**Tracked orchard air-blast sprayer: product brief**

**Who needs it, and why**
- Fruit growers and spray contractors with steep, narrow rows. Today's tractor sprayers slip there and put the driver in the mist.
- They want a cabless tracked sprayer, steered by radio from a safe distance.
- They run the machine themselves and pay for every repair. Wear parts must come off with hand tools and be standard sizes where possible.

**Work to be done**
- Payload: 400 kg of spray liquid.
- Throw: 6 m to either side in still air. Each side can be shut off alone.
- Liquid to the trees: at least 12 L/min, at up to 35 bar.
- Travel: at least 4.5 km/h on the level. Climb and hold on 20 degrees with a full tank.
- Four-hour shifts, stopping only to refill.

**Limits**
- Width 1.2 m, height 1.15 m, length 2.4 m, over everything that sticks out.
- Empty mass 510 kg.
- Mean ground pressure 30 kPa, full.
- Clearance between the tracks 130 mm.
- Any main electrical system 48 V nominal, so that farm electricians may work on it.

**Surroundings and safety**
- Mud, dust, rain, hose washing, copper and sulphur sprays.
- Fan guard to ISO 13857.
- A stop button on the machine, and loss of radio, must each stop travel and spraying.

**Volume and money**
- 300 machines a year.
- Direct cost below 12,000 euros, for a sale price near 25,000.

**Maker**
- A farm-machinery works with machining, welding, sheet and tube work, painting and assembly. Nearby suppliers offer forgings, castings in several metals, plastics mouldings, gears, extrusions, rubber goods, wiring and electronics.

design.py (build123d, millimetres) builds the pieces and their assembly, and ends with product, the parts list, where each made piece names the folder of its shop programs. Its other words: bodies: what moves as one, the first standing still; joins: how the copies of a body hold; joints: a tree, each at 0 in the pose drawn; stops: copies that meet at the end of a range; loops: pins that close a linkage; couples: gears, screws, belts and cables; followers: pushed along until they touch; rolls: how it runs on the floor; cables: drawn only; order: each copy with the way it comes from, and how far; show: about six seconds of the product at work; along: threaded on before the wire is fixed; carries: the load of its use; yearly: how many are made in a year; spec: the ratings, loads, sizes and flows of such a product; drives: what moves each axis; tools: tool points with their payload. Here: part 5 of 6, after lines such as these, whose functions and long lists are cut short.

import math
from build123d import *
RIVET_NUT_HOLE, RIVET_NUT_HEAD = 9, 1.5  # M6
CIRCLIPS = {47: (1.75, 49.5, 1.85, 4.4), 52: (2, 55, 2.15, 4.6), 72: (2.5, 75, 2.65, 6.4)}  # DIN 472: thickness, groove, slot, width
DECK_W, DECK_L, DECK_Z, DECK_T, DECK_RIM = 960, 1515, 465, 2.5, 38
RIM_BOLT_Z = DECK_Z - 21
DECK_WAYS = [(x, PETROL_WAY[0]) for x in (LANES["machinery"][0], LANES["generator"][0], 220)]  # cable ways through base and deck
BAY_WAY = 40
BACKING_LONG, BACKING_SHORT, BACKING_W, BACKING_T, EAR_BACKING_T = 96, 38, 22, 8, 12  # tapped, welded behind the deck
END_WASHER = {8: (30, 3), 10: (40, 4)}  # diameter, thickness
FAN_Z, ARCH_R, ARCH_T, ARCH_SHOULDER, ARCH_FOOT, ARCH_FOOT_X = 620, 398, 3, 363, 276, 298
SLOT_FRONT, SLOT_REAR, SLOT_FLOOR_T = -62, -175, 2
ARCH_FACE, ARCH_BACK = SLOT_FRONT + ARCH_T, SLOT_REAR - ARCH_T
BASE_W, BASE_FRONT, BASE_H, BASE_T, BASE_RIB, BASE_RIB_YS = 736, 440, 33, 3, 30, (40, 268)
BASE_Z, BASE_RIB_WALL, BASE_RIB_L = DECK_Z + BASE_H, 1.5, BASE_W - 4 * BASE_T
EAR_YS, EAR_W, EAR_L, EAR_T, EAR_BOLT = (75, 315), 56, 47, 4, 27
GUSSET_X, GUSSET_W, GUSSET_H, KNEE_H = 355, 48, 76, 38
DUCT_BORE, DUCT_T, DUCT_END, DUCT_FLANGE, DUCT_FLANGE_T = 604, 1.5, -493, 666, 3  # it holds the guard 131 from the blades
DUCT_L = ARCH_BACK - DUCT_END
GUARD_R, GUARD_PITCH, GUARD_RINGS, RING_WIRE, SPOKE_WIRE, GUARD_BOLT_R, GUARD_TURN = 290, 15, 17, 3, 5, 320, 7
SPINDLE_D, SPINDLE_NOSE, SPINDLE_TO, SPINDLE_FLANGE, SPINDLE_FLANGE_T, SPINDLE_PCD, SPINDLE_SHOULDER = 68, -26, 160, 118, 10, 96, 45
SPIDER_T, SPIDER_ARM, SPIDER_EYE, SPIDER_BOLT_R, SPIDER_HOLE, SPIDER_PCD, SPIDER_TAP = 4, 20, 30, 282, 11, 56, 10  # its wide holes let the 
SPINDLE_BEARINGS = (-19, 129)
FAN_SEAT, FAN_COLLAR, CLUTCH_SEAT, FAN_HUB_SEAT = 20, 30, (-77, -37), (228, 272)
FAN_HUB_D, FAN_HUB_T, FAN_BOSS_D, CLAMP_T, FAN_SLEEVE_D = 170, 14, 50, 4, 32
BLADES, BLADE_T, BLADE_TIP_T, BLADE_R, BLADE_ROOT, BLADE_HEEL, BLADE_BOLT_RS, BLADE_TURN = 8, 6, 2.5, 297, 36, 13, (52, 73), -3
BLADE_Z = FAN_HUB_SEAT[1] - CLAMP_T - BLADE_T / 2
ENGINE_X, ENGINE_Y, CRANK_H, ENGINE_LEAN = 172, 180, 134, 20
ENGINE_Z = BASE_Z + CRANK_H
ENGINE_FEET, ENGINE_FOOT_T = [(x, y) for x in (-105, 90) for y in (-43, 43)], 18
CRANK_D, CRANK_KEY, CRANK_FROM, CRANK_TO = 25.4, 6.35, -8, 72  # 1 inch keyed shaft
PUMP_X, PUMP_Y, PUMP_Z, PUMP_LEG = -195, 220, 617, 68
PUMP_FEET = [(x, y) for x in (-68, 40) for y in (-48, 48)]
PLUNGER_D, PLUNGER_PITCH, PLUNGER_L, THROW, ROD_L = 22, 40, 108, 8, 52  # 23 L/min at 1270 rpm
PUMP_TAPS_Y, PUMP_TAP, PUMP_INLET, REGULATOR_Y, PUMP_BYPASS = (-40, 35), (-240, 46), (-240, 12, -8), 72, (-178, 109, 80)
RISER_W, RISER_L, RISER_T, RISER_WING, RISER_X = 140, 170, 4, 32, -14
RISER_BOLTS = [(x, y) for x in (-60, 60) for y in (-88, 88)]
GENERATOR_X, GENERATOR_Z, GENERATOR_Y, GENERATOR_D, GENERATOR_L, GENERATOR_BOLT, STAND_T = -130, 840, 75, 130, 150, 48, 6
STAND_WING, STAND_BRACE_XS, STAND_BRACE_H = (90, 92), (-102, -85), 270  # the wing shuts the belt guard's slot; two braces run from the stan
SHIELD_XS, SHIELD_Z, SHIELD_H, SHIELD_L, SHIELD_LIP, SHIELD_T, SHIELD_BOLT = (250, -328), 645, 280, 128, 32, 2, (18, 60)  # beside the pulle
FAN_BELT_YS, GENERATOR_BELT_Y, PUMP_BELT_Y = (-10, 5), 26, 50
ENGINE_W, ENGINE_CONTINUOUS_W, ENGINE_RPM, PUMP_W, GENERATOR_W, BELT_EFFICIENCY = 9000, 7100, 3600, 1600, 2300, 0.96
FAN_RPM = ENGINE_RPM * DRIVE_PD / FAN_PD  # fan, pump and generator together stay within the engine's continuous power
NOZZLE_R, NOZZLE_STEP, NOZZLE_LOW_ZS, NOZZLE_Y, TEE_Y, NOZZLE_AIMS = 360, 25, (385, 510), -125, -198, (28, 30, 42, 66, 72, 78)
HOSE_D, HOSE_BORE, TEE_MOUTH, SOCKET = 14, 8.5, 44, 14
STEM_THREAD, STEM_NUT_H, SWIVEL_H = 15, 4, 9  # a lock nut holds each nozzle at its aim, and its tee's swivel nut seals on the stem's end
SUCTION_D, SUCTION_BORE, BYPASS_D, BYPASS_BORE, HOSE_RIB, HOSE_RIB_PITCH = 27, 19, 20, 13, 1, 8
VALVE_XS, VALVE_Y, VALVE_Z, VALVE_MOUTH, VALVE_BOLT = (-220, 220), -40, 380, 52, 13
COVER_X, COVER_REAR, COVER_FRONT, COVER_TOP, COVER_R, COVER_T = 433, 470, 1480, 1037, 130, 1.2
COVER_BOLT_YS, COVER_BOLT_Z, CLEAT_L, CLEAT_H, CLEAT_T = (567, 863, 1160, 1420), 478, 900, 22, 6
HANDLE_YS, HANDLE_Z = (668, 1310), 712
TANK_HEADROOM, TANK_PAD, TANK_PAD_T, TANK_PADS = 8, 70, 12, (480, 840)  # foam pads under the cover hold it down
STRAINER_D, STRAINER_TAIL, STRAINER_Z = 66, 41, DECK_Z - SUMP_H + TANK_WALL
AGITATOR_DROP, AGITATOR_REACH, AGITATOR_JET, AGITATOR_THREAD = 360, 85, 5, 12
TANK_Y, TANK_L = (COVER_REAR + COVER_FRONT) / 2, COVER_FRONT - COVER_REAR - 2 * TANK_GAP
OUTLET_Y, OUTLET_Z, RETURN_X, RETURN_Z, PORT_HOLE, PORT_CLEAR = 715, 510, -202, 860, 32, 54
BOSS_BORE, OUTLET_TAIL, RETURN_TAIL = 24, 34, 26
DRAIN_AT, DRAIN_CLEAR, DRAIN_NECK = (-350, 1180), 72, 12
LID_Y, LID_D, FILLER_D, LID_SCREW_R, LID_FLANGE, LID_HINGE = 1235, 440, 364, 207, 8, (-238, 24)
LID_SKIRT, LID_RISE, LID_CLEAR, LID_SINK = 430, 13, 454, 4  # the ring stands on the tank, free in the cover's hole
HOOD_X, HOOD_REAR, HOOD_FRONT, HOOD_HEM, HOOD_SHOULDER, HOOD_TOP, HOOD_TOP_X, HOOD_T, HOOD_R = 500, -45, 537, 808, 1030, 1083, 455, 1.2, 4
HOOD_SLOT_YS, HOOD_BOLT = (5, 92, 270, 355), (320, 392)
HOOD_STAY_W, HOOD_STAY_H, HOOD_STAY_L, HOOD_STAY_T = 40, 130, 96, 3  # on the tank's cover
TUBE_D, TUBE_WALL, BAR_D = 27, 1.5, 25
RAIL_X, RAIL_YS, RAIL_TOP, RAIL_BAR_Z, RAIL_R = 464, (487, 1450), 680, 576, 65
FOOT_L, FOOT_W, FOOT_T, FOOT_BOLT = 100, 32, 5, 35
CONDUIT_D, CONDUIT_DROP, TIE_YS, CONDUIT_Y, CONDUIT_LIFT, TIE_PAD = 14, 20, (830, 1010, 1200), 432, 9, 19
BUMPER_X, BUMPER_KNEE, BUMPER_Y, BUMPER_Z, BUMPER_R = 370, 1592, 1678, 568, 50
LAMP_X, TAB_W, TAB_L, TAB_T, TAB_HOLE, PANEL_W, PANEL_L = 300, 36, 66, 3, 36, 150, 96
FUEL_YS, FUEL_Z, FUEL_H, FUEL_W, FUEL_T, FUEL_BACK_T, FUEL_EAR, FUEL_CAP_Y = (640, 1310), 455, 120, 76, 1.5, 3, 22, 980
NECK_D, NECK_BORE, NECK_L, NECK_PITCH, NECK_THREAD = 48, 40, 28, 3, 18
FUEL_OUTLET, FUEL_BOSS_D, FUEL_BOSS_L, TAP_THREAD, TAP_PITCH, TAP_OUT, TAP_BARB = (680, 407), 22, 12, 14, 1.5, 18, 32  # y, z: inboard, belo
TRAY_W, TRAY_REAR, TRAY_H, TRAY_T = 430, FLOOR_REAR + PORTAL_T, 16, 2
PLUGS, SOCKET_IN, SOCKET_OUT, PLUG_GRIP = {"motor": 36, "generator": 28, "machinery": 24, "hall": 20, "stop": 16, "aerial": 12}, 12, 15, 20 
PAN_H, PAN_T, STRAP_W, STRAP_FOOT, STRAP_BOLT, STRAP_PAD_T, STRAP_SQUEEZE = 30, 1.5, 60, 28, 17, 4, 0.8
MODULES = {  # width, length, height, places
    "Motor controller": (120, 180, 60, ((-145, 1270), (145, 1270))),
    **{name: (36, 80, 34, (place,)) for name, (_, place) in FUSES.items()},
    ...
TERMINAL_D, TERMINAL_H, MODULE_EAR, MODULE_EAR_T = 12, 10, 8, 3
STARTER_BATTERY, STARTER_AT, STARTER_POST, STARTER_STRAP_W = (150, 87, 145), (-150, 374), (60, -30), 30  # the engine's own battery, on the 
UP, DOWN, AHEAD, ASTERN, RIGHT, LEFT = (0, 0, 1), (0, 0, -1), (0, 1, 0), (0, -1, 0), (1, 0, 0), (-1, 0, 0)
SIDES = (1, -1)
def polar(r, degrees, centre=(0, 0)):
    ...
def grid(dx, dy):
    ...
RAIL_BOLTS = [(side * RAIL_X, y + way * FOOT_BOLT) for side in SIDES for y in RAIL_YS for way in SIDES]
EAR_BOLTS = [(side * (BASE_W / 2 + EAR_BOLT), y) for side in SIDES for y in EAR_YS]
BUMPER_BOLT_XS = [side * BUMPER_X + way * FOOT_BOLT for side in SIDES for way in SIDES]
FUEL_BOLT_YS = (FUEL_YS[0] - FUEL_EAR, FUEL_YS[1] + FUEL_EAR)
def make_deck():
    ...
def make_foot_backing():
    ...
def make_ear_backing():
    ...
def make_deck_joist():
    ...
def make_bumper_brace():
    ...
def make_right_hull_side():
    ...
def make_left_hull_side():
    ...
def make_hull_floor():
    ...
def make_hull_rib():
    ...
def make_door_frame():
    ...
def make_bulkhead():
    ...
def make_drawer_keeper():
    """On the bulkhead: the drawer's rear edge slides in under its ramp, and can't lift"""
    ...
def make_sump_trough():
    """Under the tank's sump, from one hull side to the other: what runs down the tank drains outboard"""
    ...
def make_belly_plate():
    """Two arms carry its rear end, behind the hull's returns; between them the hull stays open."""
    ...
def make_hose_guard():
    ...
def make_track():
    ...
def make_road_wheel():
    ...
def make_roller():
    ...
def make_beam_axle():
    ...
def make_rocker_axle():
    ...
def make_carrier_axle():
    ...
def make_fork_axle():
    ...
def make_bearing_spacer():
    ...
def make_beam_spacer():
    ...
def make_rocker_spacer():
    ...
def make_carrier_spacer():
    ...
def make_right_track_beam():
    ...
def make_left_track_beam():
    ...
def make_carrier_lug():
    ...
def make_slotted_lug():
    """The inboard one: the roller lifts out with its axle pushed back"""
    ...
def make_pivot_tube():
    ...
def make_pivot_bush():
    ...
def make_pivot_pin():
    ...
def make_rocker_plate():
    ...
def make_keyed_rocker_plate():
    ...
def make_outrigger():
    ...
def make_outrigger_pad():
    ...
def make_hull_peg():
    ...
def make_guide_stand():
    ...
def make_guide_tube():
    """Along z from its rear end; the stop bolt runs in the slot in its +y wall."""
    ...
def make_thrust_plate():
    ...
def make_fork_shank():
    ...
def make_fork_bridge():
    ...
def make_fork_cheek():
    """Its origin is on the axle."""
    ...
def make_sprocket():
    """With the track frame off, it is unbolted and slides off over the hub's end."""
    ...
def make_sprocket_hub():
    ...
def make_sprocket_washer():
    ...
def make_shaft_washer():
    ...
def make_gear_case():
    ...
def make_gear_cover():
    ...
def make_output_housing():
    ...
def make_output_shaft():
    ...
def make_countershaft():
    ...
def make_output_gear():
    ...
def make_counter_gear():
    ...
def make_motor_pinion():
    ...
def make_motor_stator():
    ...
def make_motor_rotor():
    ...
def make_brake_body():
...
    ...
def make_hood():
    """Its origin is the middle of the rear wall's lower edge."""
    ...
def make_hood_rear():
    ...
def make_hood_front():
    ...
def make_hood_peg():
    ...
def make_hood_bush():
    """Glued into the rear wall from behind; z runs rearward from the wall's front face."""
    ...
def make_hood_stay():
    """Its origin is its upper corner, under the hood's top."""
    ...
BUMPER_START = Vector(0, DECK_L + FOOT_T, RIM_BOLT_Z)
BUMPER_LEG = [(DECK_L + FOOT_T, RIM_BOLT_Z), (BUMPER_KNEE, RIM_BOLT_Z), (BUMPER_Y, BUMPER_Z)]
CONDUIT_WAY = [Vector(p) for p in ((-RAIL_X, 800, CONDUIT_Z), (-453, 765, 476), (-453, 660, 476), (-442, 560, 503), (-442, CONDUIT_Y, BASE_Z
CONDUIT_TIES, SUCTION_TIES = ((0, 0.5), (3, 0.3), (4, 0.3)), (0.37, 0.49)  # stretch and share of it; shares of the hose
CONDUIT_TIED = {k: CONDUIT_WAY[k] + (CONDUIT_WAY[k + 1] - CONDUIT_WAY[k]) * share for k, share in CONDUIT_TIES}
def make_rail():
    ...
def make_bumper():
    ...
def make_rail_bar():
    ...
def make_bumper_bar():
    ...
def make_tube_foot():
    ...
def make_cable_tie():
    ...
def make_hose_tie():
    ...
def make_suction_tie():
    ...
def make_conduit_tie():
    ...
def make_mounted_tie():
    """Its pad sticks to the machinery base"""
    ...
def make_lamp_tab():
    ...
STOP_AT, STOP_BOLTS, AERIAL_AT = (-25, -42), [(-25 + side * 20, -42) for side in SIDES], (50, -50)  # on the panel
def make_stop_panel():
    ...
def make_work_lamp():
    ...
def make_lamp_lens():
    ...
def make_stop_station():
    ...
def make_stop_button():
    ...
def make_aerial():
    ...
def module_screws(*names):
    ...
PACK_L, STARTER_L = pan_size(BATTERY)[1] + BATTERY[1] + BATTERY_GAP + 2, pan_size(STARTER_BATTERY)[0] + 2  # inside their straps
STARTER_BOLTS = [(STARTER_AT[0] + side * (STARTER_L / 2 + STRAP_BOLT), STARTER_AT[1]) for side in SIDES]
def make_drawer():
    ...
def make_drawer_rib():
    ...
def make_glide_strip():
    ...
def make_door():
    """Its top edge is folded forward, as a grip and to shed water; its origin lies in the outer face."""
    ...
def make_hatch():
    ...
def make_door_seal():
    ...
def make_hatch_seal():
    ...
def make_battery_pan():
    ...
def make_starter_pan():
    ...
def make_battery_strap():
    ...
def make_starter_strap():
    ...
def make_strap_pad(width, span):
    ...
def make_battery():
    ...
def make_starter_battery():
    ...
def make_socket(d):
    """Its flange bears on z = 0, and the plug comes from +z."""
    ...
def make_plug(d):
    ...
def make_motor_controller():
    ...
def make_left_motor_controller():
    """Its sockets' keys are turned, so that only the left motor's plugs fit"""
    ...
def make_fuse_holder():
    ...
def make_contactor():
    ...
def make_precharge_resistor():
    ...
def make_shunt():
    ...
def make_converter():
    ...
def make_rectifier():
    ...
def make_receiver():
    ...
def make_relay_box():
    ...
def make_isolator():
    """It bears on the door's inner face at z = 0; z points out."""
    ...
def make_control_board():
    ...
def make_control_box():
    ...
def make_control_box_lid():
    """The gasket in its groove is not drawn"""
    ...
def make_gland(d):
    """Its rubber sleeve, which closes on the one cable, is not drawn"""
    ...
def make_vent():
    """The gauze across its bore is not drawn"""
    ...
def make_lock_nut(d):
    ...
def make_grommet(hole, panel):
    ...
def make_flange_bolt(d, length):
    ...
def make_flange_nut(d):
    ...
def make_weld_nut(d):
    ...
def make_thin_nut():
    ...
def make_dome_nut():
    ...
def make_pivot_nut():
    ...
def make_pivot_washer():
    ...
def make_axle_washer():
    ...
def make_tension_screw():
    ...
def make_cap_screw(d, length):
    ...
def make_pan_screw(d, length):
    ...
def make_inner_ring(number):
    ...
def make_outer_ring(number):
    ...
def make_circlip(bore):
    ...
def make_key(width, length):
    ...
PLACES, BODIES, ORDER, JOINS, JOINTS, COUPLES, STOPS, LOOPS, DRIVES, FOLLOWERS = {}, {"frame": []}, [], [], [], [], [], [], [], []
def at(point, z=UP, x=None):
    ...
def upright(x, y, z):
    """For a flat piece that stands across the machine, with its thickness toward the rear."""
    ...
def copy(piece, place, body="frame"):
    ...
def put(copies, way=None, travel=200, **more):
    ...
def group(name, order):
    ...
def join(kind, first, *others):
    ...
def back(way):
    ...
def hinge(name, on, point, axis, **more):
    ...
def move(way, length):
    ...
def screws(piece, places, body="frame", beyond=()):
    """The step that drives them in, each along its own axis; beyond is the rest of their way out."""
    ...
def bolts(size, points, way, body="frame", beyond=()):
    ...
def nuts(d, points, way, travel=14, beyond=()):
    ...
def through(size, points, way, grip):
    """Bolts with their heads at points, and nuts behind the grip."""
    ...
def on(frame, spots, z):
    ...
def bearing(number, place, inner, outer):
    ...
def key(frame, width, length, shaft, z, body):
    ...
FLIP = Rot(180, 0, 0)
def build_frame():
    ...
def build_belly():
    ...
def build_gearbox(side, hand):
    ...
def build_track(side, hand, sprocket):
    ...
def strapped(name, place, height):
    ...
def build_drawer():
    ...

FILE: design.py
def build_fan_housing():
    front, rear = copy("Front arch", upright(0, ARCH_FACE, FAN_Z)), copy("Rear arch", upright(0, SLOT_REAR, FAN_Z))
    between = [copy("Slot floor", Pos(0, SLOT_FRONT, FAN_Z)), *[copy("Slot stay", upright(x, ARCH_FACE, FAN_Z + z)) for x, z in STAYS]]
    duct, foot = copy("Duct", upright(0, ARCH_BACK, FAN_Z)), copy("Duct foot", upright(0, ARCH_BACK, FAN_Z))
    rim = copy("Duct rim", upright(0, DUCT_END + DUCT_FLANGE_T, FAN_Z))
    guard_nuts = [copy("Weld nut M8", at((x, DUCT_END + DUCT_FLANGE_T, FAN_Z + z), AHEAD)) for x, z in GUARD_BOLTS]
    base = copy("Base", Pos(0, 0, BASE_Z))
    ribs = [copy("Base rib", at((2 * BASE_T - BASE_W / 2, y, DECK_Z + BASE_RIB / 2), RIGHT)) for y in BASE_RIB_YS]
    ears = [copy("Base ear", Pos(side * BASE_W / 2, y, DECK_Z) * Rot(0, 0, 90 - 90 * side)) for side in SIDES for y in EAR_YS]
    gussets = [copy("Base gusset", at((side * GUSSET_X - BASE_T / 2, ARCH_FACE, BASE_Z), RIGHT)) for side in SIDES]
    knees = [copy("Base knee", at((side * GUSSET_X + BASE_T / 2, ARCH_FACE, BASE_Z - BASE_T), LEFT)) for side in SIDES]
    stand, braces = copy("Generator stand", upright(GENERATOR_X, GENERATOR_Y, GENERATOR_Z)), [copy("Stand brace", at((x, GENERATOR_Y, BASE_Z), RIGHT)) for x in STAND_BRACE_XS]
    pegs = [copy("Hood peg", at((x, SLOT_FRONT, z), AHEAD)) for x, z in HOOD_POSTS]
    duct_nuts = [copy("Weld nut M6", at((x, SLOT_REAR, FAN_Z + z), AHEAD)) for x, z in GUARD_BOLTS]
    pan, strap_nuts = copy("Starter pan", Pos(*STARTER_AT, BASE_Z)), [copy("Weld nut M6", at((x, y, BASE_Z - BASE_T), DOWN)) for x, y in STARTER_BOLTS]
    for plate_copy in (front, rear):
        join("weld", plate_copy, *between)
    lugs = [copy("Spider lug", upright(0, SLOT_FRONT - SPINDLE_TO + BACKING_T, FAN_Z) * Rot(0, 0, turn)) for turn in SPIDER_TURNS]
    join("weld", duct, foot, rim, *lugs)
    join("weld", rim, *guard_nuts)
    join("weld", rear, *duct_nuts)
    join("weld", base, front, *ribs, *ears, *gussets, *knees, stand, *braces, pan, *strap_nuts)
    join("weld", front, *gussets, *knees, *pegs)
    join("weld", stand, *braces)
    shell = group("duct", [put(rim), put(guard_nuts, AHEAD, 20), put(duct, AHEAD, 20), put(foot, AHEAD, 20), put(lugs, AHEAD, 60)])
    # The key reaches the duct's screws through the guard's nuts, which are in line with them
    return group("fan housing", [put(base), put(ribs + strap_nuts, DOWN, 50), put([*ears, pan], UP, 50), put(front, ASTERN, 20), put(pegs, AHEAD, 20), put(gussets, UP, 30), put(knees, DOWN, 80), put(stand, UP, 30),
                                 put(braces, AHEAD, 30), put(between, ASTERN, 30), put(rear, ASTERN, 30), put(duct_nuts, AHEAD, 20), put(shell, ASTERN, 30),
                                 *[screws("Cap screw M6x12", [upright(x, ARCH_BACK - DUCT_FLANGE_T, FAN_Z + z)], beyond=[[x / 4, 0, z / 4], move(ASTERN, DUCT_L)]) for x, z in GUARD_BOLTS]])


def build_pump():
    frame = Pos(PUMP_AT)
    hinge("pump", "frame", PUMP_AT, ASTERN)
    head, crank = copy("Pump head", frame), copy("Pump crank", frame, "pump")
    gauge = frame * at((VALVE_X, GAUGE_Y, GAUGE_Z), LEFT)
    meter = [copy("Pump gauge", gauge), copy("Pump dial", gauge * Pos(0, 0, 10))]
    fittings = [copy("Pump knob", frame * Pos(VALVE_X, REGULATOR_Y, 168)), *[copy("Pump lever", frame * Pos(LEVER_X, y, PUMP_TAP[1] + 10)) for y in PUMP_TAPS_Y]]
    fittings += [*[copy("Tap ferrule", at(tap, RIGHT)) for tap in TAPS], copy("Bypass ferrule", frame * at(PUMP_BYPASS, ASTERN))]
    parts = [head, copy("Pump cap", frame * at((VALVE_X, -72, GALLERY_Z), ASTERN)), copy("Pump crankcase", frame), crank, copy("Pump air chamber", frame * Pos(VALVE_X, 0, 76)), *meter]
    for number, (y, (x, z)) in enumerate(zip(PLUNGER_YS, CRANK_PINS), 1):
        reach, rod_body, plunger = math.sqrt(ROD_L ** 2 - z ** 2), f"pump rod {number}", f"plunger {number}"
        wrist = PUMP_AT + Vector(x - reach, y, 0)
        parts += [copy("Pump rod", frame * at((x, y, z), (-z, 0, reach), (reach, 0, z)), rod_body), copy("Pump plunger", Pos(wrist), plunger), copy("Pump packing", frame * at((-122, y, 0), RIGHT))]
        fittings += [copy("Pump check valve", frame * at((-198, y, -2), RIGHT)), copy("Pump check valve", frame * Pos(VALVE_X, y, 22))]
        hinge(rod_body, "pump", PUMP_AT + Vector(x, y, z), ASTERN)
        JOINTS.append({"name": plunger, "type": "slide", "on": "frame", "moves": plunger, "at": list(wrist), "axis": list(RIGHT), "range": [-2 * THROW, 2 * THROW]})
        LOOPS.append({"between": [rod_body, plunger], "at": list(wrist), "axis": list(AHEAD)})
    join("press", head, *fittings)
    join("glue", *meter)
    feet = [(PUMP_X + x, PUMP_Y + y, PUMP_Z - PUMP_LEG - RISER_T) for x, y in PUMP_FEET]
    return crank, group("pump", [put(parts + fittings), put(copy("Pump riser", Pos(*RISER_AT, BASE_Z)), DOWN, 30), bolts("M8x20", feet, DOWN)])


def build_power_pack():
    spindle = upright(0, SLOT_FRONT, FAN_Z)
    fan = spindle * Rot(0, 0, BLADE_TURN)
    hinge("fan", "frame", fan.position, ASTERN)
    shaft, housing = copy("Fan shaft", fan, "fan"), copy("Spindle housing", spindle)
    rings = [bearing(6205, spindle * Pos(0, 0, z), "fan", "frame") for z in SPINDLE_BEARINGS]
    clip = copy("Circlip 52", spindle * Pos(0, 0, SPINDLE_BEARINGS[0] - CIRCLIPS[52][0]))
    join("press", shaft, rings[0][0], rings[1][0])
    join("snap", clip, housing)
    arbor = group("fan shaft", [put(shaft), put(rings[0], AHEAD, 90), put(rings[1], ASTERN, 160)])
    unit = group("spindle", [put(housing), put(arbor, AHEAD, 300), put(clip, AHEAD, 70)])
    clutch = [copy("Clutch coil", spindle), copy("Clutch pulley", fan, "fan")]  # engaged; without current the pulley runs free on its hub
    past_stand = [move(AHEAD, 50), move(RIGHT, 15), move(AHEAD, 35)]  # off the shaft's end, the clutch steps aside for the generator's stand
    end = fan * Pos(0, 0, CLUTCH_SEAT[0]) * FLIP
    order = [put(build_fan_housing()), put([copy("Base grommet", Pos(x, y, BASE_Z - BASE_T)) for x, y in DECK_WAYS], UP, 20),
             put(unit, ASTERN, 530), key(fan, *FAN_KEYS[0], "fan"), put(clutch, path=past_stand), screws("Bolt M8x25", on(spindle, SPINDLE_BOLTS, SPINDLE_FLANGE_T)),
             put(copy("Shaft washer", end, "fan"), AHEAD, 20), screws("Bolt M8x20", [end * Pos(0, 0, END_WASHER[8][1])], "fan"),
             put(copy("Spindle spider", spindle * Pos(0, 0, SPINDLE_TO)), ASTERN, 310), screws("Bolt M5x12", on(spindle, SPIDER_SCREWS, SPINDLE_TO + SPIDER_T)),
             screws("Bolt M8x12", on(spindle, SPIDER_BOLTS, SPINDLE_TO + SPIDER_T))]

    hub = copy("Fan hub", fan, "fan")
    blades = [copy("Fan blade", fan * Rot(0, 0, 360 * k / BLADES) * Pos(0, 0, BLADE_Z), "fan") for k in range(BLADES)]
    bushes = [copy("Blade bush", place, "fan") for place in on(fan, BLADE_BOLTS, BUSH_FLOOR)]
    join("press", hub, *bushes)
    # The finished impeller is balanced to G 6.3 by screws in the hub's spare holes, which differ from one to the next and are not drawn
    impeller = group("impeller", [put(hub), put(bushes, ASTERN, 20), put(blades, ASTERN, 20), put(copy("Blade clamp", fan * Pos(0, 0, FAN_HUB_SEAT[1] - CLAMP_T), "fan"), ASTERN, 120),
                                  screws("Bolt M6x25", on(fan, BLADE_BOLTS, FAN_HUB_SEAT[1]), "fan")])
    order += [put(copy("Fan sleeve", fan * Pos(0, 0, SLEEVE_FROM), "fan"), ASTERN, 310), key(fan, *FAN_KEYS[1], "fan"), put(impeller, ASTERN, 270), put(copy("Shaft washer", fan * Pos(0, 0, FAN_HUB_SEAT[1]), "fan"), ASTERN, 20),
              screws("Bolt M8x20", [fan * Pos(0, 0, FAN_HUB_SEAT[1] + END_WASHER[8][1])], "fan")]

    generator = at((GENERATOR_X, GENERATOR_Y, GENERATOR_Z), AHEAD, RIGHT)
    hinge("generator", "frame", generator.position, ASTERN)
    dynamo = [copy("Generator stator", generator), copy("Generator rotor", generator, "generator")]
    order += [put(dynamo, LEFT, 160), bolts("M8x20", [(GENERATOR_X, GENERATOR_Y - STAND_T, GENERATOR_Z + side * (GENERATOR_BOLT - 6)) for side in SIDES], ASTERN)]
    order += [put(copy("Starter battery", Pos(*STARTER_AT, BASE_Z + PAN_T)), UP, 60),
              strapped("Starter", Pos(*STARTER_AT, BASE_Z) * Rot(0, 0, 90), STARTER_BATTERY[2]), bolts("M6x12", [(x, y, BASE_Z + TRAY_T) for x, y in STARTER_BOLTS], UP)]
    pump_crank, pump = build_pump()
    under = BASE_Z - BASE_T
    order += [put(pump, LEFT, 320), put([copy("Riser bar", at((RISER_AT[0], RISER_AT[1] + y, under), DOWN)) for _, y in RISER_BOLTS[:2]], DOWN, 40),
              bolts("M8x16", [(RISER_AT[0] + x, RISER_AT[1] + y, BASE_Z + RISER_T) for x, y in RISER_BOLTS], UP)]

    frame, crank_frame = Pos(ENGINE_X, ENGINE_Y, ENGINE_Z), at((ENGINE_X, 0, ENGINE_Z), AHEAD, RIGHT)
    hinge("engine", "frame", frame.position, ASTERN)
    crank, pulley = copy("Engine crank", crank_frame, "engine"), copy("Engine pulley", crank_frame, "engine")
    castings = [copy(f"Engine {part}", frame) for part in ("block", "valve cover", "silencer", "cowl", "carburettor", "lift pump", "drain plug", "plug cap", "dipstick")]
    nose = crank_frame * Pos(0, 0, CRANK_FROM - 1) * FLIP
    engine = group("engine", [put([*castings, crank]), put(pulley, ASTERN, 100), put(copy("Shaft washer", nose, "engine"), ASTERN, 30), screws("Bolt M8x20", [nose * Pos(0, 0, END_WASHER[8][1])], "engine")])
    studs = [group(f"stud bar {number}", [put(copy("Stud bar", at((x, ENGINE_Y, under), DOWN, AHEAD))), bolts("M10x40", [(u, y, under - BACKING_T) for u, y in ENGINE_BOLTS if u == x], DOWN)])
             for number, (x, _) in enumerate(ENGINE_BOLTS[::2], 1)]
    order += [put(engine, UP, 400), *[put(bar, DOWN, 70) for bar in studs],
              *[nuts(10, [(x, y, BASE_Z + ENGINE_FOOT_T) for x, y in ENGINE_BOLTS if side * (x - ENGINE_X) > 0], UP, 16, [[side * 60, 0, 0], [0, 300, 0]]) for side in SIDES]]
    order += [put(copy("Relay box", Pos(*MODULES["Relay box"][3][0], BASE_Z)), UP, 450), *through("M5x12", [(x, y, BASE_Z + MODULE_EAR_T) for x, y in module_screws("Relay box")], UP, MODULE_EAR_T + BASE_T)]
    belts = [copy(name, upright(ENGINE_X, y, ENGINE_Z)) for name, y in (*[("Fan belt", y) for y in FAN_BELT_YS], ("Generator belt", GENERATOR_BELT_Y), ("Pump belt", PUMP_BELT_Y))]
    order.append(put(belts, in_place="wound"))  # endless belts, laid on with the engine slid back in its slots
    shields = [copy(piece, Pos(x, ARCH_FACE, SHIELD_Z)) for piece, x in zip(("Belt shield", "Belt guard"), SHIELD_XS)]
    ways = [move(UP, 85), move(LEFT, 19), move(UP, 450)], [move(UP, 126), move(LEFT, 320)]
    for shield, way, spots in zip(shields, ways, (SHIELD_BOLTS[:2], SHIELD_BOLTS[2:])):
        lip_nuts = [copy("Weld nut M6", at((x, ARCH_FACE + SHIELD_T, z), AHEAD)) for x, z in spots]
        join("weld", shield, *lip_nuts)
        order.append(put(group(shield.lower().removesuffix("-1"), [put(shield), *[put(nut, path=[move(AHEAD, 10), move(DOWN, SHIELD_H)]) for nut in lip_nuts]]), path=way))
    order.append(bolts("M6x12", [(x, SLOT_FRONT, z) for x, z in SHIELD_BOLTS], ASTERN))
    COUPLES.extend([{"follows": "engine", "drive": "fan", "between": [pulley, clutch[1]], "belt": belts[0]}, {"follows": "generator", "drive": "engine", "between": [dynamo[1], pulley], "belt": belts[2]},
                    {"follows": "pump", "drive": "engine", "between": [pump_crank, pulley], "belt": belts[3]}])
    torque = lambda watts: round(watts * BELT_EFFICIENCY / (FAN_RPM * math.pi / 30), 1)
    DRIVES.append({"joint": "fan", "by": [castings[0], crank], "rated": torque(ENGINE_CONTINUOUS_W - (PUMP_W + GENERATOR_W) / BELT_EFFICIENCY), "peak": torque(ENGINE_W), "speed": round(6 * FAN_RPM)})

    valves = [copy("Spray valve", Pos(x, VALVE_Y, VALVE_Z)) for x in VALVE_XS]
    order += [put(valves, AHEAD, 40), bolts("M5x10", [(x, SLOT_FRONT, FAN_Z + z) for x, z in VALVE_BOLTS], ASTERN)]
    ORDER.extend([put(group("power pack", order), UP, 260), *[bolts("M10x20", [(x, y, DECK_Z + EAR_T) for x, y in EAR_BOLTS if side * x > 0], UP, beyond=[[side * 150, 0, 0]]) for side in SIDES]])

def build_guard():
    frame = upright(0, DUCT_END - SPOKE_WIRE / 2, FAN_Z)
    arms = [copy("Guard arm", frame * Rot(0, 0, GUARD_TURN + 60 * k)) for k in range(6)]
    hoops = [copy(f"Guard ring {k + 1}", frame * Pos(0, 0, (SPOKE_WIRE + RING_WIRE) / 2 - SET_DOWN)) for k in range(GUARD_RINGS)]
    centre = copy("Guard disc", frame * Pos(0, 0, SPOKE_WIRE / 2))
    join("weld", centre, *arms)  # resistance welds
    for hoop in hoops:
        join("weld", hoop, *arms)
    ORDER.extend([put(group("guard", [put(centre), put(arms, AHEAD, 20), put(hoops, ASTERN, 20)]), ASTERN, 60),
                  bolts("M8x16", [(x, DUCT_END - SPOKE_WIRE, FAN_Z + z) for x, z in GUARD_BOLTS], ASTERN)])


def build_nozzles():
    tees, onward = {}, {}
    for side, hand in zip(SIDES, ("right", "left")):
        for number, ((x, z, turn), aim) in enumerate(zip(NOZZLES, NOZZLE_AIMS), 1):
            toward = lambda a: (side * polar(1, a)[0], 0, polar(1, a)[1])
            frame, name = at((side * x, SLOT_REAR, FAN_Z + z), AHEAD, toward(aim)), f"{hand} nozzle {number}"
            pair = [copy("Nozzle stem", frame), copy("Nozzle head", frame * Pos(0, 0, STEM_L), name)]
            hinge(name, "frame", frame.position, (0, -side, 0), range=[-30, 30], holds_by=pair)
            ORDER.extend([put(pair, path=[move(AHEAD, STEM_THREAD + 2), move(toward(turn), 120)]), put(copy("Nozzle nut", upright(side * x, ARCH_BACK, FAN_Z + z)), ASTERN, 20)])
            tees[side, number] = copy("End tee" if number == len(NOZZLES) else "Nozzle tee", at((side * x, TEE_Y, FAN_Z + z), AHEAD, Vector(toward(turn)) * side))
            onward[side, number] = (polar(1, turn + 90)[0], 0, side * polar(1, turn + 90)[1])
    plane, chain = Pos(0, TEE_Y, FAN_Z), [(1, k) for k in range(1, 7)] + [(-1, k) for k in range(6, 0, -1)]
    links = [copy("Side hose", plane), copy("Knee hose", plane), *[copy("Arch hose", plane * Rot(0, -NOZZLE_STEP * k, 0)) for k in range(7)], *[copy(piece, plane * Rot(0, 0, 180)) for piece in ("Knee hose", "Side hose")]]
    line, tips = [put(tees[chain[0]])], []
    for length, first, second in zip(links, chain, chain[1:]):
        join("crimp", length, tees[first], tees[second])
        line += [put(length, onward[first], 20), put(tees[second], onward[second], 20)]
    ORDER.append(put(group("nozzle line", line), ASTERN, 370))
    for hand, side, valve in (("Left", -1, "Spray valve-1"), ("Right", 1, "Spray valve-2")):
        tips += [copy(f"{hand} feed hose", Location()), copy(f"{hand} riser hose", Location())]
        join("crimp", tips[-2], "Pump head-1", valve)  # at pump, valves and tank the crimped ends have swivel nuts, and come off
        join("crimp", tips[-1], valve, tees[side, 1])
    ORDER.extend(put(tip, in_place="threaded") for tip in tips)


def build_tank():
    tank, outlet, inlet, drain = copy("Tank", Pos(0, TANK_Y, DECK_Z)), OUTLET.location, RETURN.location, at((*DRAIN_AT, DECK_Z), DOWN)
    bosses = [copy("Outlet boss", outlet), copy("Return boss", inlet), copy("Drain boss", drain)]
    rivets = [copy("Rivet nut", Pos(x, LID_Y + y, DECK_Z + TANK_H)) for x, y in LID_SCREWS]
    pads = [copy("Tank pad", Pos(x, TANK_Y + y, DECK_Z + COVER_INSIDE - TANK_PAD_T)) for x, y in grid(*TANK_PADS)]
    jet = RETURN.from_local_coords((0, 0, -RETURN_TAIL))
    strainer, pick_up = copy("Foot strainer", Pos(0, TANK_Y, STRAINER_Z)), copy("Pick up hose", Location())
    join("stake", tank, *rivets)
    join("weld", tank, *bosses)  # spin welds
    join("crimp", pick_up, strainer, bosses[0])
    join("rests", tank, "Deck-1")
    cover = copy("Tank cover", Pos(0, COVER_REAR, DECK_Z))
    ends = [copy("Cover rear", upright(0, COVER_REAR + COVER_T, DECK_Z)), copy("Cover front", upright(0, COVER_FRONT, DECK_Z))]
    handles = [[copy("Drop handle", at((side * COVER_X, y, HANDLE_Z), (side, 0, 0), (0, side, 0))) for y in HANDLE_YS] for side in SIDES]
    stays = [copy("Hood stay", Pos(side * HOOD_BOLT[0], COVER_REAR, HOOD_TOP - HOOD_T)) for side in SIDES]
    stay_nuts = [copy("Weld nut M6", at((side * HOOD_BOLT[0], HOOD_BOLT[1], HOOD_TOP - HOOD_T - HOOD_STAY_T), DOWN)) for side in SIDES]
    join("weld", cover, *ends, *handles[0], *handles[1])
    join("weld", ends[0], *stays)
    join("glue", cover, *pads)
    JOINS.extend([stay, nut, "weld"] for stay, nut in zip(stays, stay_nuts))
    vessel = group("tank", [put(tank), put(bosses[0], LEFT, 50), put(bosses[1], ASTERN, 40), put(bosses[2], DOWN, 20), put(copy("Drain plug", drain * Pos(0, 0, DRAIN_NECK)), DOWN, 20), put(rivets, UP, 30),
                            put(copy("Agitator", Pos(jet)), path=[move(AHEAD, 100), [-RETURN_X, LID_Y - jet.Y - 100 - AGITATOR_REACH, 0], move(UP, TANK_H)]),
                            put(strainer, path=[move(UP, 60), move(AHEAD, LID_Y - TANK_Y), move(UP, TANK_H)]), put(pick_up, in_place="threaded")])
    shell = group("cover", [put(cover), put(ends[0], ASTERN, 20), put(ends[1], AHEAD, 20), put(handles[0], RIGHT, 20), put(handles[1], LEFT, 20), put(stays, ASTERN, 20), put(stay_nuts, DOWN, 20), put(pads, DOWN, 590)])
    ORDER.extend([put(vessel, UP, 90), put(shell, UP, 600), *[bolts("M6x8", [(side * COVER_X, y, COVER_BOLT_Z) for y in COVER_BOLT_YS], (side, 0, 0)) for side in SIDES]])
    frame = Pos(0, LID_Y, LID_Z)
    lid = [copy("Lid ring", frame), copy("Filler basket", frame), copy("Lid", frame, "lid"), copy("Lid arm", frame, "lid")]
    hinge("lid", "frame", (0, LID_Y + LID_HINGE[0], LID_Z + LID_HINGE[1]), RIGHT, range=[0, 110], holds_by="hand")
    cock = [copy(part, outlet * Pos(0, 0, BOSS_NECK)) for part in ("Stop cock", "Cock handle")]
    elbows = [copy("Suction elbow", INTAKE.location), copy("Bypass elbow", inlet * Pos(0, 0, BOSS_NECK))]
    hoses = [copy("Suction hose", Location()), copy("Bypass hose", Location())]
    join("crimp", hoses[0], cock[0], elbows[0])
    join("crimp", hoses[1], elbows[1], "Pump head-1")
    ORDER.extend([put(copy("Lid gasket", frame * Pos(0, 0, -LID_RISE - RIVET_NUT_HEAD)), UP, 20), put(lid, UP, 260), screws("Pan screw M6x35", on(frame, LID_SCREWS, LID_FLANGE - LID_SINK)),
                  put(cock, LEFT, 40), put(elbows[0], LEFT, 16), put(elbows[1], path=[move(ASTERN, 30), move(UP, 200)])])
    return hoses


def build_hood():
    hood = copy("Hood", Pos(0, HOOD_REAR, HOOD_HEM))
    walls = [copy("Hood rear", upright(0, HOOD_REAR + HOOD_T, HOOD_HEM)), copy("Hood front", upright(0, HOOD_FRONT, HOOD_HEM))]
    bushes = [copy("Hood bush", upright(x, HOOD_REAR + HOOD_T, z)) for x, z in HOOD_POSTS]
    join("weld", hood, *walls)
    join("glue", walls[0], *bushes)
    unit = group("hood", [put(hood), put(walls[0], ASTERN, 20), put(walls[1], AHEAD, 20), put(bushes, ASTERN, 20)])
    ORDER.extend([put(unit, path=[move(AHEAD, 20), move(UP, 330)]), bolts("M6x12", [(side * HOOD_BOLT[0], HOOD_BOLT[1], HOOD_TOP) for side in SIDES], UP)])


def build_rails():
    for side, hand in zip(SIDES, ("right", "left")):
        x = side * RAIL_X
        rail, bar = copy("Rail", Pos(x, RAIL_YS[0], DECK_Z + FOOT_T)), copy("Rail bar", at((x, RAIL_YS[0], RAIL_BAR_Z), UP, AHEAD))
        feet = [copy("Tube foot", at((x, y, DECK_Z), UP, AHEAD)) for y in RAIL_YS]
        join("weld", rail, bar, *feet)
        ORDER.append(put(group(f"{hand} rail", [put(rail), put(bar, DOWN, 140), put(feet, DOWN, 20)]), UP, 40))
        ORDER.append(bolts("M8x50", [(x, y, DECK_Z + FOOT_T) for u, y in RAIL_BOLTS if u == x], UP, beyond=[[side * 100, 0, 0]]))
    ties = [copy("Cable tie", upright(-RAIL_X, y, RAIL_BAR_Z)) for y in TIE_YS]
    join("tie", bar, *ties)
    ORDER.append(put(ties, in_place="tied"))


def build_ties():
    feed = FEED_RUN[1] - FEED_RUN[0]
    pair = copy("Hose tie", at(FEED_RUN[0] + feed * FEED_TIE, feed, feed.cross(FEED_BESIDE)))
    path = hose_path(SUCTION_D, SUCTION_WAY)
    singles = [copy("Suction tie", at(path @ share, path % share, (path % share).cross(Vector(RIGHT)))) for share in SUCTION_TIES]
    sleeves = [copy(f"{kind} tie", at(spot, spot - CONDUIT_WAY[k], Vector(UP).project_to_plane(Plane((0, 0, 0), z_dir=spot - CONDUIT_WAY[k]))))
               for kind, (k, spot) in zip(("Conduit", "Conduit", "Mounted"), CONDUIT_TIED.items())]
    join("glue", "Base-1", sleeves[-1])
    join("tie", pair, "Left feed hose-1", "Right feed hose-1")
    join("tie", "Suction hose-1", *singles)
    ORDER.append(put([pair, *singles, *sleeves], in_place="tied"))


def build_bumper():
    knee, top = (Vector(-BUMPER_X, *p) for p in BUMPER_LEG[1:])
    leg, crown = tuple((top - knee).normalized()), BUMPER_Z + TUBE_D / 2
    bumper, bar = copy("Bumper", Pos(BUMPER_START)), copy("Bumper bar", at(knee + (top - knee) * 0.45, leg, RIGHT))
    feet = [copy("Tube foot", at((side * BUMPER_X, DECK_L, RIM_BOLT_Z), AHEAD)) for side in SIDES]
    tabs = [copy("Lamp tab", Pos(side * LAMP_X, BUMPER_Y, crown)) for side in SIDES]
    deck = Pos(0, BUMPER_Y, crown)
    panel = copy("Stop panel", deck)
    join("weld", bumper, bar, *feet, *tabs, panel)
    spots = [(side * LAMP_X, BUMPER_Y + TAB_HOLE, crown) for side in SIDES]
    lamps = [put([copy(part, Pos(x, y, z + TAB_T)) for part in ("Work lamp", "Lamp lens")], UP, 30) for x, y, z in spots]
    for step in lamps:
        join("glue", *step["put"])  # the lens is bonded in by the lamp's maker
    station = deck * Pos(*STOP_AT, TAB_T)
    unit = group("bumper", [put(bumper), put(bar, back(Vector(leg).cross(Vector(RIGHT))), 60), put(feet, ASTERN, 20), put([*tabs, panel], UP, 20), *lamps,
                            put([copy("Stop station", station), copy("Stop button", station * Pos(0, 0, 54))], UP, 20), screws("Box screw M5x12", [at((x, BUMPER_Y + y, crown), DOWN) for x, y in STOP_BOLTS]),
                            put(copy("Aerial", deck * Pos(*AERIAL_AT, TAB_T)), UP, 30), nuts(8, [*spots, (AERIAL_AT[0], BUMPER_Y + AERIAL_AT[1], crown)], DOWN, 20)])
    ORDER.extend([put(unit, AHEAD, 60), bolts("M8x16", [(x, DECK_L + FOOT_T, RIM_BOLT_Z) for x in BUMPER_BOLT_XS], AHEAD)])


FUEL_X = DECK_W / 2 + FUEL_BACK_T


def build_petrol_tank():
    middle = sum(FUEL_YS) / 2
    wall, shell = copy("Fuel back", at((DECK_W / 2, middle, FUEL_Z), RIGHT)), copy("Fuel shell", Pos(FUEL_X, middle, FUEL_Z))
    ends = [copy("Fuel end", upright(FUEL_X, y, FUEL_Z)) for y in (FUEL_YS[0] + FUEL_T, FUEL_YS[1])]
    mouth = Pos(FUEL_X + FUEL_W / 2, FUEL_CAP_Y, FUEL_Z + FUEL_H / 2)
    outlet = at((DECK_W / 2, *FUEL_OUTLET), LEFT, ASTERN)
    neck, boss = copy("Fuel neck", mouth), copy("Fuel boss", outlet)
    join("weld", shell, wall, *ends, neck)
    join("weld", wall, *ends, boss)
    unit = group("petrol tank", [put(shell), put(neck, UP, 20), put(wall, LEFT, 20), put(ends[0], ASTERN, 20), put(ends[1], AHEAD, 20), put(boss, LEFT, 20),
                                 put(copy("Fuel tap", outlet * Pos(0, 0, FUEL_BOSS_L)), LEFT, 60), put(copy("Fuel cap", mouth * Pos(0, 0, NECK_L)), UP, 30)])
    ORDER.extend([put(unit, RIGHT, 60), bolts("M10x20", [(FUEL_X, y, RIM_BOLT_Z) for y in FUEL_BOLT_YS], RIGHT)])


build_frame()
for track_side, track_hand in zip(SIDES, ("right", "left")):
    build_track(track_side, track_hand, build_gearbox(track_side, track_hand))
build_belly()
build_drawer()
build_power_pack()
build_nozzles()
tank_hoses = build_tank()
build_hood()
build_guard()
build_rails()
ORDER.append(put(tank_hoses, in_place="threaded"))
build_ties()
build_bumper()
build_petrol_tank()


def placed(piece, shape):
    return [place * shape for place in PLACES[piece]]


if __name__ == "__main__":
    assembly = Compound(children=[
        *placed("Deck", make_deck()),  # Deck
        *placed("Deck joist", make_deck_joist()),  # Deck joist
        *placed("Right hull side", make_right_hull_side()),  # Right hull side
        *placed("Left hull side", make_left_hull_side()),  # Left hull side
        *placed("Bumper brace", make_bumper_brace()),  # Bumper brace
        *placed("Hull rib", make_hull_rib()),  # Hull rib
        *placed("Door frame", make_door_frame()),  # Door frame
        *placed("Hull floor", make_hull_floor()),  # Hull floor
        *placed("Bulkhead", make_bulkhead()),  # Bulkhead
        *placed("Drawer keeper", make_drawer_keeper()),  # Drawer keeper
        *placed("Sump trough", make_sump_trough()),  # Sump trough
        *placed("Hose guard", make_hose_guard()),  # Hose guard
        *placed("Cover cleat", make_cover_cleat()),  # Cover cleat
        *placed("Tank chock", make_tank_chock()),  # Tank chock
        *placed("Foot backing", make_foot_backing()),  # Foot backing
        *placed("Ear backing", make_ear_backing()),  # Ear backing
        *placed("Weld nut M6", make_weld_nut(6)),  # Weld nut M6
        *placed("Weld nut M10", make_weld_nut(10)),  # Weld nut M10
        *placed("Hull peg", make_hull_peg()),  # Hull peg
        *placed("Gland M16", make_gland(16)),  # Gland M16
        *placed("Lock nut M16", make_lock_nut(16)),  # Lock nut M16
        *placed("Gland M32", make_gland(32)),  # Gland M32
        *placed("Lock nut M32", make_lock_nut(32)),  # Lock nut M32
        *placed("Gland M25", make_gland(25)),  # Gland M25
        *placed("Lock nut M25", make_lock_nut(25)),  # Lock nut M25
        *placed("Vent M50", make_vent()),  # Vent M50
        *placed("Lock nut M50", make_lock_nut(50)),  # Lock nut M50
        *placed("Deck grommet", make_grommet(BAY_WAY, DECK_T)),  # Deck grommet
        *placed("Release bracket", make_release_bracket()),  # Release bracket
        *placed("Release lever", make_release_lever()),  # Release lever
        *placed("Bolt M6x20", make_flange_bolt(6, 20)),  # Bolt M6x20
        *placed("Nut M6", make_flange_nut(6)),  # Nut M6
        *placed("Output shaft", make_output_shaft()),  # Output shaft
        *placed("Inner ring 6207", make_inner_ring(6207)),  # Inner ring 6207
        *placed("Outer ring 6207", make_outer_ring(6207)),  # Outer ring 6207
        *placed("Output housing", make_output_housing()),  # Output housing
        *placed("Shaft seal", make_shaft_seal()),  # Shaft seal
        *placed("Circlip 72", make_circlip(72)),  # Circlip 72
        *placed("Countershaft", make_countershaft()),  # Countershaft
        *placed("Counter gear", make_counter_gear()),  # Counter gear
        *placed("Inner ring NJ202", make_inner_ring("NJ202")),  # Inner ring NJ202
        *placed("Outer ring NJ202", make_outer_ring("NJ202")),  # Outer ring NJ202
        *placed("Key 6x14", make_key(6, 14)),  # Key 6x14
        *placed("Motor stator", make_motor_stator()),  # Motor stator
        *placed("Motor rotor", make_motor_rotor()),  # Motor rotor
        *placed("Motor pinion", make_motor_pinion()),  # Motor pinion
        *placed("Brake body", make_brake_body()),  # Brake body
        *placed("Brake disc", make_brake_disc()),  # Brake disc
        *placed("Brake yoke", make_brake_yoke()),  # Brake yoke
        *placed("Key 5x16", make_key(5, 16)),  # Key 5x16
        *placed("Key 6x16", make_key(6, 16)),  # Key 6x16
        *placed("Cap screw M6x60", make_cap_screw(6, 60)),  # Cap screw M6x60
        *placed("Gear cover", make_gear_cover()),  # Gear cover
        *placed("Oil plug", make_oil_plug()),  # Oil plug
        *placed("Breather plug", make_breather_plug()),  # Breather plug
        *placed("Cap screw M6x20", make_cap_screw(6, 20)),  # Cap screw M6x20
        *placed("Sealing ring", make_sealing_ring()),  # Sealing ring
        *placed("Gear case", make_gear_case()),  # Gear case
        *placed("Output gear", make_output_gear()),  # Output gear
        *placed("Dowel", make_dowel()),  # Dowel
        *placed("Sprocket hub", make_sprocket_hub()),  # Sprocket hub
        *placed("Sprocket", make_sprocket()),  # Sprocket
        *placed("Bolt M8x25", make_flange_bolt(8, 25)),  # Bolt M8x25
        *placed("Key 8x25", make_key(8, 25)),  # Key 8x25
        *placed("Cap screw M10x60", make_cap_screw(10, 60)),  # Cap screw M10x60
        *placed("Key 8x56", make_key(8, 56)),  # Key 8x56
        *placed("Bolt M10x20", make_flange_bolt(10, 20)),  # Bolt M10x20
        *placed("Sprocket washer", make_sprocket_washer()),  # Sprocket washer
        *placed("Bolt M10x25", make_flange_bolt(10, 25)),  # Bolt M10x25
        *placed("Right track beam", make_right_track_beam()),  # Right track beam
        *placed("Pivot tube", make_pivot_tube()),  # Pivot tube
        *placed("Carrier lug", make_carrier_lug()),  # Carrier lug
        *placed("Slotted lug", make_slotted_lug()),  # Slotted lug
        *placed("Outrigger", make_outrigger()),  # Outrigger
        *placed("Outrigger pad", make_outrigger_pad()),  # Outrigger pad
        *placed("Guide stand", make_guide_stand()),  # Guide stand
        *placed("Guide tube", make_guide_tube()),  # Guide tube
        *placed("Thrust plate", make_thrust_plate()),  # Thrust plate
        *placed("Pivot bush", make_pivot_bush()),  # Pivot bush
        *placed("Keyed rocker plate", make_keyed_rocker_plate()),  # Keyed rocker plate
        *placed("Rocker plate", make_rocker_plate()),  # Rocker plate
        *placed("Pivot pin", make_pivot_pin()),  # Pivot pin
        *placed("Pivot washer", make_pivot_washer()),  # Pivot washer
        *placed("Pivot nut", make_pivot_nut()),  # Pivot nut
        *placed("Road wheel", make_road_wheel()),  # Road wheel
        *placed("Circlip 47", make_circlip(47)),  # Circlip 47
        *placed("Inner ring 6005", make_inner_ring(6005)),  # Inner ring 6005
        *placed("Outer ring 6005", make_outer_ring(6005)),  # Outer ring 6005
        *placed("Rocker spacer", make_rocker_spacer()),  # Rocker spacer
        *placed("Bearing spacer", make_bearing_spacer()),  # Bearing spacer
        *placed("Axle washer", make_axle_washer()),  # Axle washer
        *placed("Axle nut", make_thin_nut()),  # Axle nut
        *placed("Dome nut", make_dome_nut()),  # Dome nut
        *placed("Rocker axle", make_rocker_axle()),  # Rocker axle
        *placed("End wheel", make_road_wheel()),  # End wheel
        *placed("Beam spacer", make_beam_spacer()),  # Beam spacer
        *placed("Beam axle", make_beam_axle()),  # Beam axle
        *placed("Roller", make_roller()),  # Roller
        *placed("Carrier spacer", make_carrier_spacer()),  # Carrier spacer
        *placed("Carrier axle", make_carrier_axle()),  # Carrier axle
        *placed("Fork shank", make_fork_shank()),  # Fork shank
        *placed("Fork bridge", make_fork_bridge()),  # Fork bridge
        *placed("Fork cheek", make_fork_cheek()),  # Fork cheek
        *placed("Fork axle", make_fork_axle()),  # Fork axle
        *placed("Tension screw", make_tension_screw()),  # Tension screw
        *placed("Track", make_track()),  # Track
        *placed("Bolt M10x30", make_flange_bolt(10, 30)),  # Bolt M10x30
        *placed("Left track beam", make_left_track_beam()),  # Left track beam
        *placed("Belly plate", make_belly_plate()),  # Belly plate
        *placed("Weld nut M8", make_weld_nut(8)),  # Weld nut M8
        *placed("Bolt M8x10", make_flange_bolt(8, 10)),  # Bolt M8x10
        *placed("Bolt M8x16", make_flange_bolt(8, 16)),  # Bolt M8x16
        *placed("Drawer", make_drawer()),  # Drawer
        *placed("Door", make_door()),  # Door
        *placed("Battery pan", make_battery_pan()),  # Battery pan
        *placed("Drawer rib", make_drawer_rib()),  # Drawer rib
        *placed("Glide strip", make_glide_strip()),  # Glide strip
        *placed("Door seal", make_door_seal()),  # Door seal
        *placed("Hatch seal", make_hatch_seal()),  # Hatch seal
        *placed("Battery", make_battery()),  # Battery
        *placed("Battery strap", make_battery_strap()),  # Battery strap
        *placed("Battery pad", make_strap_pad(STRAP_W, PACK_L)),  # Battery pad
        *placed("Bolt M6x12", make_flange_bolt(6, 12)),  # Bolt M6x12
        *placed("Control box lid", make_control_box_lid()),  # Control box lid
        *placed("Socket M24", make_socket(24)),  # Socket M24
        *placed("Lock nut M24", make_lock_nut(24)),  # Lock nut M24
        *placed("Control box", make_control_box()),  # Control box
        *placed("Control board", make_control_board()),  # Control board
        *placed("Pan screw M3x6", make_pan_screw(3, 6)),  # Pan screw M3x6
        *placed("Box screw M5x12", make_pan_screw(5, 12)),  # Box screw M5x12
        *placed("Bolt M5x12", make_flange_bolt(5, 12)),  # Bolt M5x12
        *placed("Motor controller", make_motor_controller()),  # Motor controller
        *placed("Left motor controller", make_left_motor_controller()),  # Left motor controller
        *placed("Main fuse", make_fuse_holder()),  # Main fuse
        *placed("Charging fuse", make_fuse_holder()),  # Charging fuse
        *placed("Converter fuse", make_fuse_holder()),  # Converter fuse
        *placed("Contactor", make_contactor()),  # Contactor
        *placed("Precharge resistor", make_precharge_resistor()),  # Precharge resistor
        *placed("Shunt", make_shunt()),  # Shunt
        *placed("Converter", make_converter()),  # Converter
        *placed("Rectifier", make_rectifier()),  # Rectifier
        *placed("Receiver", make_receiver()),  # Receiver
        *placed("Tapping screw 4.2x9.5", make_pan_screw(4.2, 9.5)),  # Tapping screw 4.2x9.5
        *placed("Isolator", make_isolator()),  # Isolator
        *placed("Socket M16", make_socket(16)),  # Socket M16
        *placed("Socket M12", make_socket(12)),  # Socket M12
        *placed("Lock nut M12", make_lock_nut(12)),  # Lock nut M12
        *placed("Machinery plug", make_plug(PLUGS["machinery"])),  # Machinery plug
        *placed("Generator plug", make_plug(PLUGS["generator"])),  # Generator plug
        *placed("Motor plug", make_plug(PLUGS["motor"])),  # Motor plug
        *placed("Left motor plug", make_plug(PLUGS["motor"])),  # Left motor plug
        *placed("Hall plug", make_plug(PLUGS["hall"])),  # Hall plug
        *placed("Left hall plug", make_plug(PLUGS["hall"])),  # Left hall plug
        *placed("Stop plug", make_plug(PLUGS["stop"])),  # Stop plug
        *placed("Aerial plug", make_plug(PLUGS["aerial"])),  # Aerial plug
        *placed("Hatch", make_hatch()),  # Hatch
        *placed("Bolt M6x8", make_flange_bolt(6, 8)),  # Bolt M6x8
        *placed("Fan shaft", make_fan_shaft()),  # Fan shaft
        *placed("Spindle housing", make_spindle_housing()),  # Spindle housing
        *placed("Inner ring 6205", make_inner_ring(6205)),  # Inner ring 6205
        *placed("Outer ring 6205", make_outer_ring(6205)),  # Outer ring 6205
        *placed("Circlip 52", make_circlip(52)),  # Circlip 52
        *placed("Clutch coil", make_clutch_coil()),  # Clutch coil
        *placed("Clutch pulley", make_clutch_pulley()),  # Clutch pulley
        *placed("Front arch", make_front_arch()),  # Front arch
        *placed("Rear arch", make_rear_arch()),  # Rear arch
        *placed("Slot floor", make_slot_floor()),  # Slot floor
        *placed("Slot stay", make_slot_stay()),  # Slot stay
        *placed("Duct", make_duct()),  # Duct
        *placed("Duct foot", make_duct_foot()),  # Duct foot
        *placed("Duct rim", make_duct_rim()),  # Duct rim
        *placed("Base", make_base()),  # Base
        *placed("Base rib", make_base_rib()),  # Base rib
        *placed("Base ear", make_base_ear()),  # Base ear
        *placed("Base gusset", make_base_gusset()),  # Base gusset
        *placed("Base knee", make_base_knee()),  # Base knee
        *placed("Generator stand", make_generator_stand()),  # Generator stand
        *placed("Stand brace", make_stand_brace()),  # Stand brace
        *placed("Hood peg", make_hood_peg()),  # Hood peg
        *placed("Starter pan", make_starter_pan()),  # Starter pan
        *placed("Spider lug", make_spider_lug()),  # Spider lug
        *placed("Cap screw M6x12", make_cap_screw(6, 12)),  # Cap screw M6x12
        *placed("Base grommet", make_grommet(BAY_WAY, BASE_T)),  # Base grommet
        *placed("Key 6x28", make_key(6, 28)),  # Key 6x28
        *placed("Shaft washer", make_shaft_washer()),  # Shaft washer
        *placed("Bolt M8x20", make_flange_bolt(8, 20)),  # Bolt M8x20
        *placed("Spindle spider", make_spindle_spider()),  # Spindle spider
        *placed("Bolt M8x12", make_flange_bolt(8, 12)),  # Bolt M8x12
        *placed("Fan hub", make_fan_hub()),  # Fan hub
        *placed("Fan blade", make_fan_blade()),  # Fan blade
        *placed("Blade bush", make_blade_bush()),  # Blade bush
        *placed("Blade clamp", make_blade_clamp()),  # Blade clamp
        *placed("Bolt M6x25", make_flange_bolt(6, 25)),  # Bolt M6x25

        *placed("Fan sleeve", make_fan_sleeve()),  # Fan sleeve
        *placed("Generator stator", make_generator_stator()),  # Generator stator
        *placed("Generator rotor", make_generator_rotor()),  # Generator rotor
        *placed("Starter battery", make_starter_battery()),  # Starter battery
        *placed("Starter strap", make_starter_strap()),  # Starter strap
        *placed("Starter pad", make_strap_pad(STARTER_STRAP_W, STARTER_L)),  # Starter pad
        *placed("Pump head", make_pump_head()),  # Pump head
        *placed("Pump crank", make_pump_crank()),  # Pump crank
        *placed("Pump gauge", make_pump_gauge()),  # Pump gauge
        *placed("Pump dial", make_pump_dial()),  # Pump dial
        *placed("Pump knob", make_pump_knob()),  # Pump knob
        *placed("Pump lever", make_pump_lever()),  # Pump lever
        *placed("Tap ferrule", make_ferrule(HOSE_D + 4)),  # Tap ferrule
        *placed("Bypass ferrule", make_ferrule(BYPASS_D + 5)),  # Bypass ferrule
        *placed("Pump cap", make_pump_cap()),  # Pump cap
        *placed("Pump crankcase", make_pump_crankcase()),  # Pump crankcase
        *placed("Pump air chamber", make_pump_air_chamber()),  # Pump air chamber
        *placed("Pump rod", make_pump_rod()),  # Pump rod
        *placed("Pump plunger", make_pump_plunger()),  # Pump plunger
        *placed("Pump packing", make_pump_packing()),  # Pump packing
        *placed("Pump check valve", make_pump_check_valve()),  # Pump check valve
        *placed("Pump riser", make_pump_riser()),  # Pump riser
        *placed("Riser bar", make_riser_bar()),  # Riser bar
        *placed("Engine crank", make_engine_crank()),  # Engine crank
        *placed("Engine pulley", make_engine_pulley()),  # Engine pulley
        *placed("Engine block", make_engine_block()),  # Engine block
        *placed("Engine valve cover", make_engine_valve_cover()),  # Engine valve cover
        *placed("Engine silencer", make_engine_silencer()),  # Engine silencer
        *placed("Engine cowl", make_engine_cowl()),  # Engine cowl
        *placed("Engine carburettor", make_engine_carburettor()),  # Engine carburettor
        *placed("Engine lift pump", make_engine_lift_pump()),  # Engine lift pump
        *placed("Engine drain plug", make_engine_drain_plug()),  # Engine drain plug
        *placed("Engine plug cap", make_engine_plug_cap()),  # Engine plug cap
        *placed("Engine dipstick", make_engine_dipstick()),  # Engine dipstick
        *placed("Stud bar", make_stud_bar()),  # Stud bar
        *placed("Bolt M10x40", make_flange_bolt(10, 40)),  # Bolt M10x40
        *placed("Nut M10", make_flange_nut(10)),  # Nut M10
        *placed("Relay box", make_relay_box()),  # Relay box
        *placed("Nut M5", make_flange_nut(5)),  # Nut M5
        *placed("Fan belt", make_fan_belt()),  # Fan belt
        *placed("Generator belt", make_generator_belt()),  # Generator belt
        *placed("Pump belt", make_pump_belt()),  # Pump belt
        *placed("Belt shield", make_belt_shield()),  # Belt shield
        *placed("Belt guard", make_belt_guard()),  # Belt guard
        *placed("Spray valve", make_spray_valve()),  # Spray valve
        *placed("Bolt M5x10", make_flange_bolt(5, 10)),  # Bolt M5x10
        *placed("Nozzle stem", make_nozzle_stem()),  # Nozzle stem
        *placed("Nozzle head", make_nozzle_head()),  # Nozzle head
        *placed("Nozzle nut", make_nozzle_nut()),  # Nozzle nut
        *placed("Nozzle tee", make_nozzle_tee()),  # Nozzle tee
        *placed("End tee", make_end_tee()),  # End tee
        *placed("Side hose", make_side_hose()),  # Side hose
        *placed("Knee hose", make_knee_hose()),  # Knee hose
        *placed("Arch hose", make_arch_hose()),  # Arch hose
        *placed("Left feed hose", make_left_feed_hose()),  # Left feed hose
        *placed("Left riser hose", make_left_riser_hose()),  # Left riser hose
        *placed("Right feed hose", make_right_feed_hose()),  # Right feed hose
        *placed("Right riser hose", make_right_riser_hose()),  # Right riser hose
        *placed("Tank", make_tank()),  # Tank
        *placed("Outlet boss", make_outlet_boss()),  # Outlet boss
        *placed("Return boss", make_return_boss()),  # Return boss
        *placed("Drain boss", make_drain_boss()),  # Drain boss
        *placed("Rivet nut", make_rivet_nut()),  # Rivet nut
        *placed("Tank pad", make_tank_pad()),  # Tank pad
        *placed("Foot strainer", make_foot_strainer()),  # Foot strainer
        *placed("Pick up hose", make_pick_up_hose()),  # Pick up hose
        *placed("Tank cover", make_tank_cover()),  # Tank cover
        *placed("Cover rear", make_cover_rear()),  # Cover rear
        *placed("Cover front", make_cover_front()),  # Cover front
        *placed("Drop handle", make_drop_handle()),  # Drop handle
        *placed("Hood stay", make_hood_stay()),  # Hood stay
        *placed("Drain plug", make_drain_plug()),  # Drain plug
        *placed("Agitator", make_agitator()),  # Agitator
        *placed("Lid ring", make_lid_ring()),  # Lid ring
        *placed("Filler basket", make_filler_basket()),  # Filler basket
        *placed("Lid", make_lid()),  # Lid
        *placed("Lid arm", make_lid_arm()),  # Lid arm
        *placed("Stop cock", make_stop_cock()),  # Stop cock
        *placed("Cock handle", make_cock_handle()),  # Cock handle
        *placed("Suction elbow", make_suction_elbow()),  # Suction elbow
        *placed("Bypass elbow", make_bypass_elbow()),  # Bypass elbow
        *placed("Suction hose", make_suction_hose()),  # Suction hose
        *placed("Bypass hose", make_bypass_hose()),  # Bypass hose
        *placed("Lid gasket", make_lid_gasket()),  # Lid gasket
        *placed("Pan screw M6x35", make_pan_screw(6, 35)),  # Pan screw M6x35
        *placed("Hood", make_hood()),  # Hood
        *placed("Hood rear", make_hood_rear()),  # Hood rear
        *placed("Hood front", make_hood_front()),  # Hood front
        *placed("Hood bush", make_hood_bush()),  # Hood bush
        *placed("Guard arm", make_guard_arm()),  # Guard arm
        *placed("Guard ring 1", make_guard_ring(1)),  # Guard ring 1
        *placed("Guard ring 2", make_guard_ring(2)),  # Guard ring 2
        *placed("Guard ring 3", make_guard_ring(3)),  # Guard ring 3
        *placed("Guard ring 4", make_guard_ring(4)),  # Guard ring 4
        *placed("Guard ring 5", make_guard_ring(5)),  # Guard ring 5
        *placed("Guard ring 6", make_guard_ring(6)),  # Guard ring 6
        *placed("Guard ring 7", make_guard_ring(7)),  # Guard ring 7
        *placed("Guard ring 8", make_guard_ring(8)),  # Guard ring 8
        *placed("Guard ring 9", make_guard_ring(9)),  # Guard ring 9
        *placed("Guard ring 10", make_guard_ring(10)),  # Guard ring 10
        *placed("Guard ring 11", make_guard_ring(11)),  # Guard ring 11
        *placed("Guard ring 12", make_guard_ring(12)),  # Guard ring 12
        *placed("Guard ring 13", make_guard_ring(13)),  # Guard ring 13
        *placed("Guard ring 14", make_guard_ring(14)),  # Guard ring 14
        *placed("Guard ring 15", make_guard_ring(15)),  # Guard ring 15
        *placed("Guard ring 16", make_guard_ring(16)),  # Guard ring 16
        *placed("Guard ring 17", make_guard_ring(17)),  # Guard ring 17
        *placed("Guard disc", make_guard_disc()),  # Guard disc
        *placed("Rail", make_rail()),  # Rail
        *placed("Rail bar", make_rail_bar()),  # Rail bar
        *placed("Tube foot", make_tube_foot()),  # Tube foot
        *placed("Bolt M8x50", make_flange_bolt(8, 50)),  # Bolt M8x50
        *placed("Cable tie", make_cable_tie()),  # Cable tie
        *placed("Hose tie", make_hose_tie()),  # Hose tie
        *placed("Suction tie", make_suction_tie()),  # Suction tie
        *placed("Conduit tie", make_conduit_tie()),  # Conduit tie
        *placed("Mounted tie", make_mounted_tie()),  # Mounted tie
        *placed("Bumper", make_bumper()),  # Bumper
        *placed("Bumper bar", make_bumper_bar()),  # Bumper bar
        *placed("Lamp tab", make_lamp_tab()),  # Lamp tab
        *placed("Stop panel", make_stop_panel()),  # Stop panel
        *placed("Work lamp", make_work_lamp()),  # Work lamp
        *placed("Lamp lens", make_lamp_lens()),  # Lamp lens
        *placed("Stop station", make_stop_station()),  # Stop station
        *placed("Stop button", make_stop_button()),  # Stop button
        *placed("Aerial", make_aerial()),  # Aerial
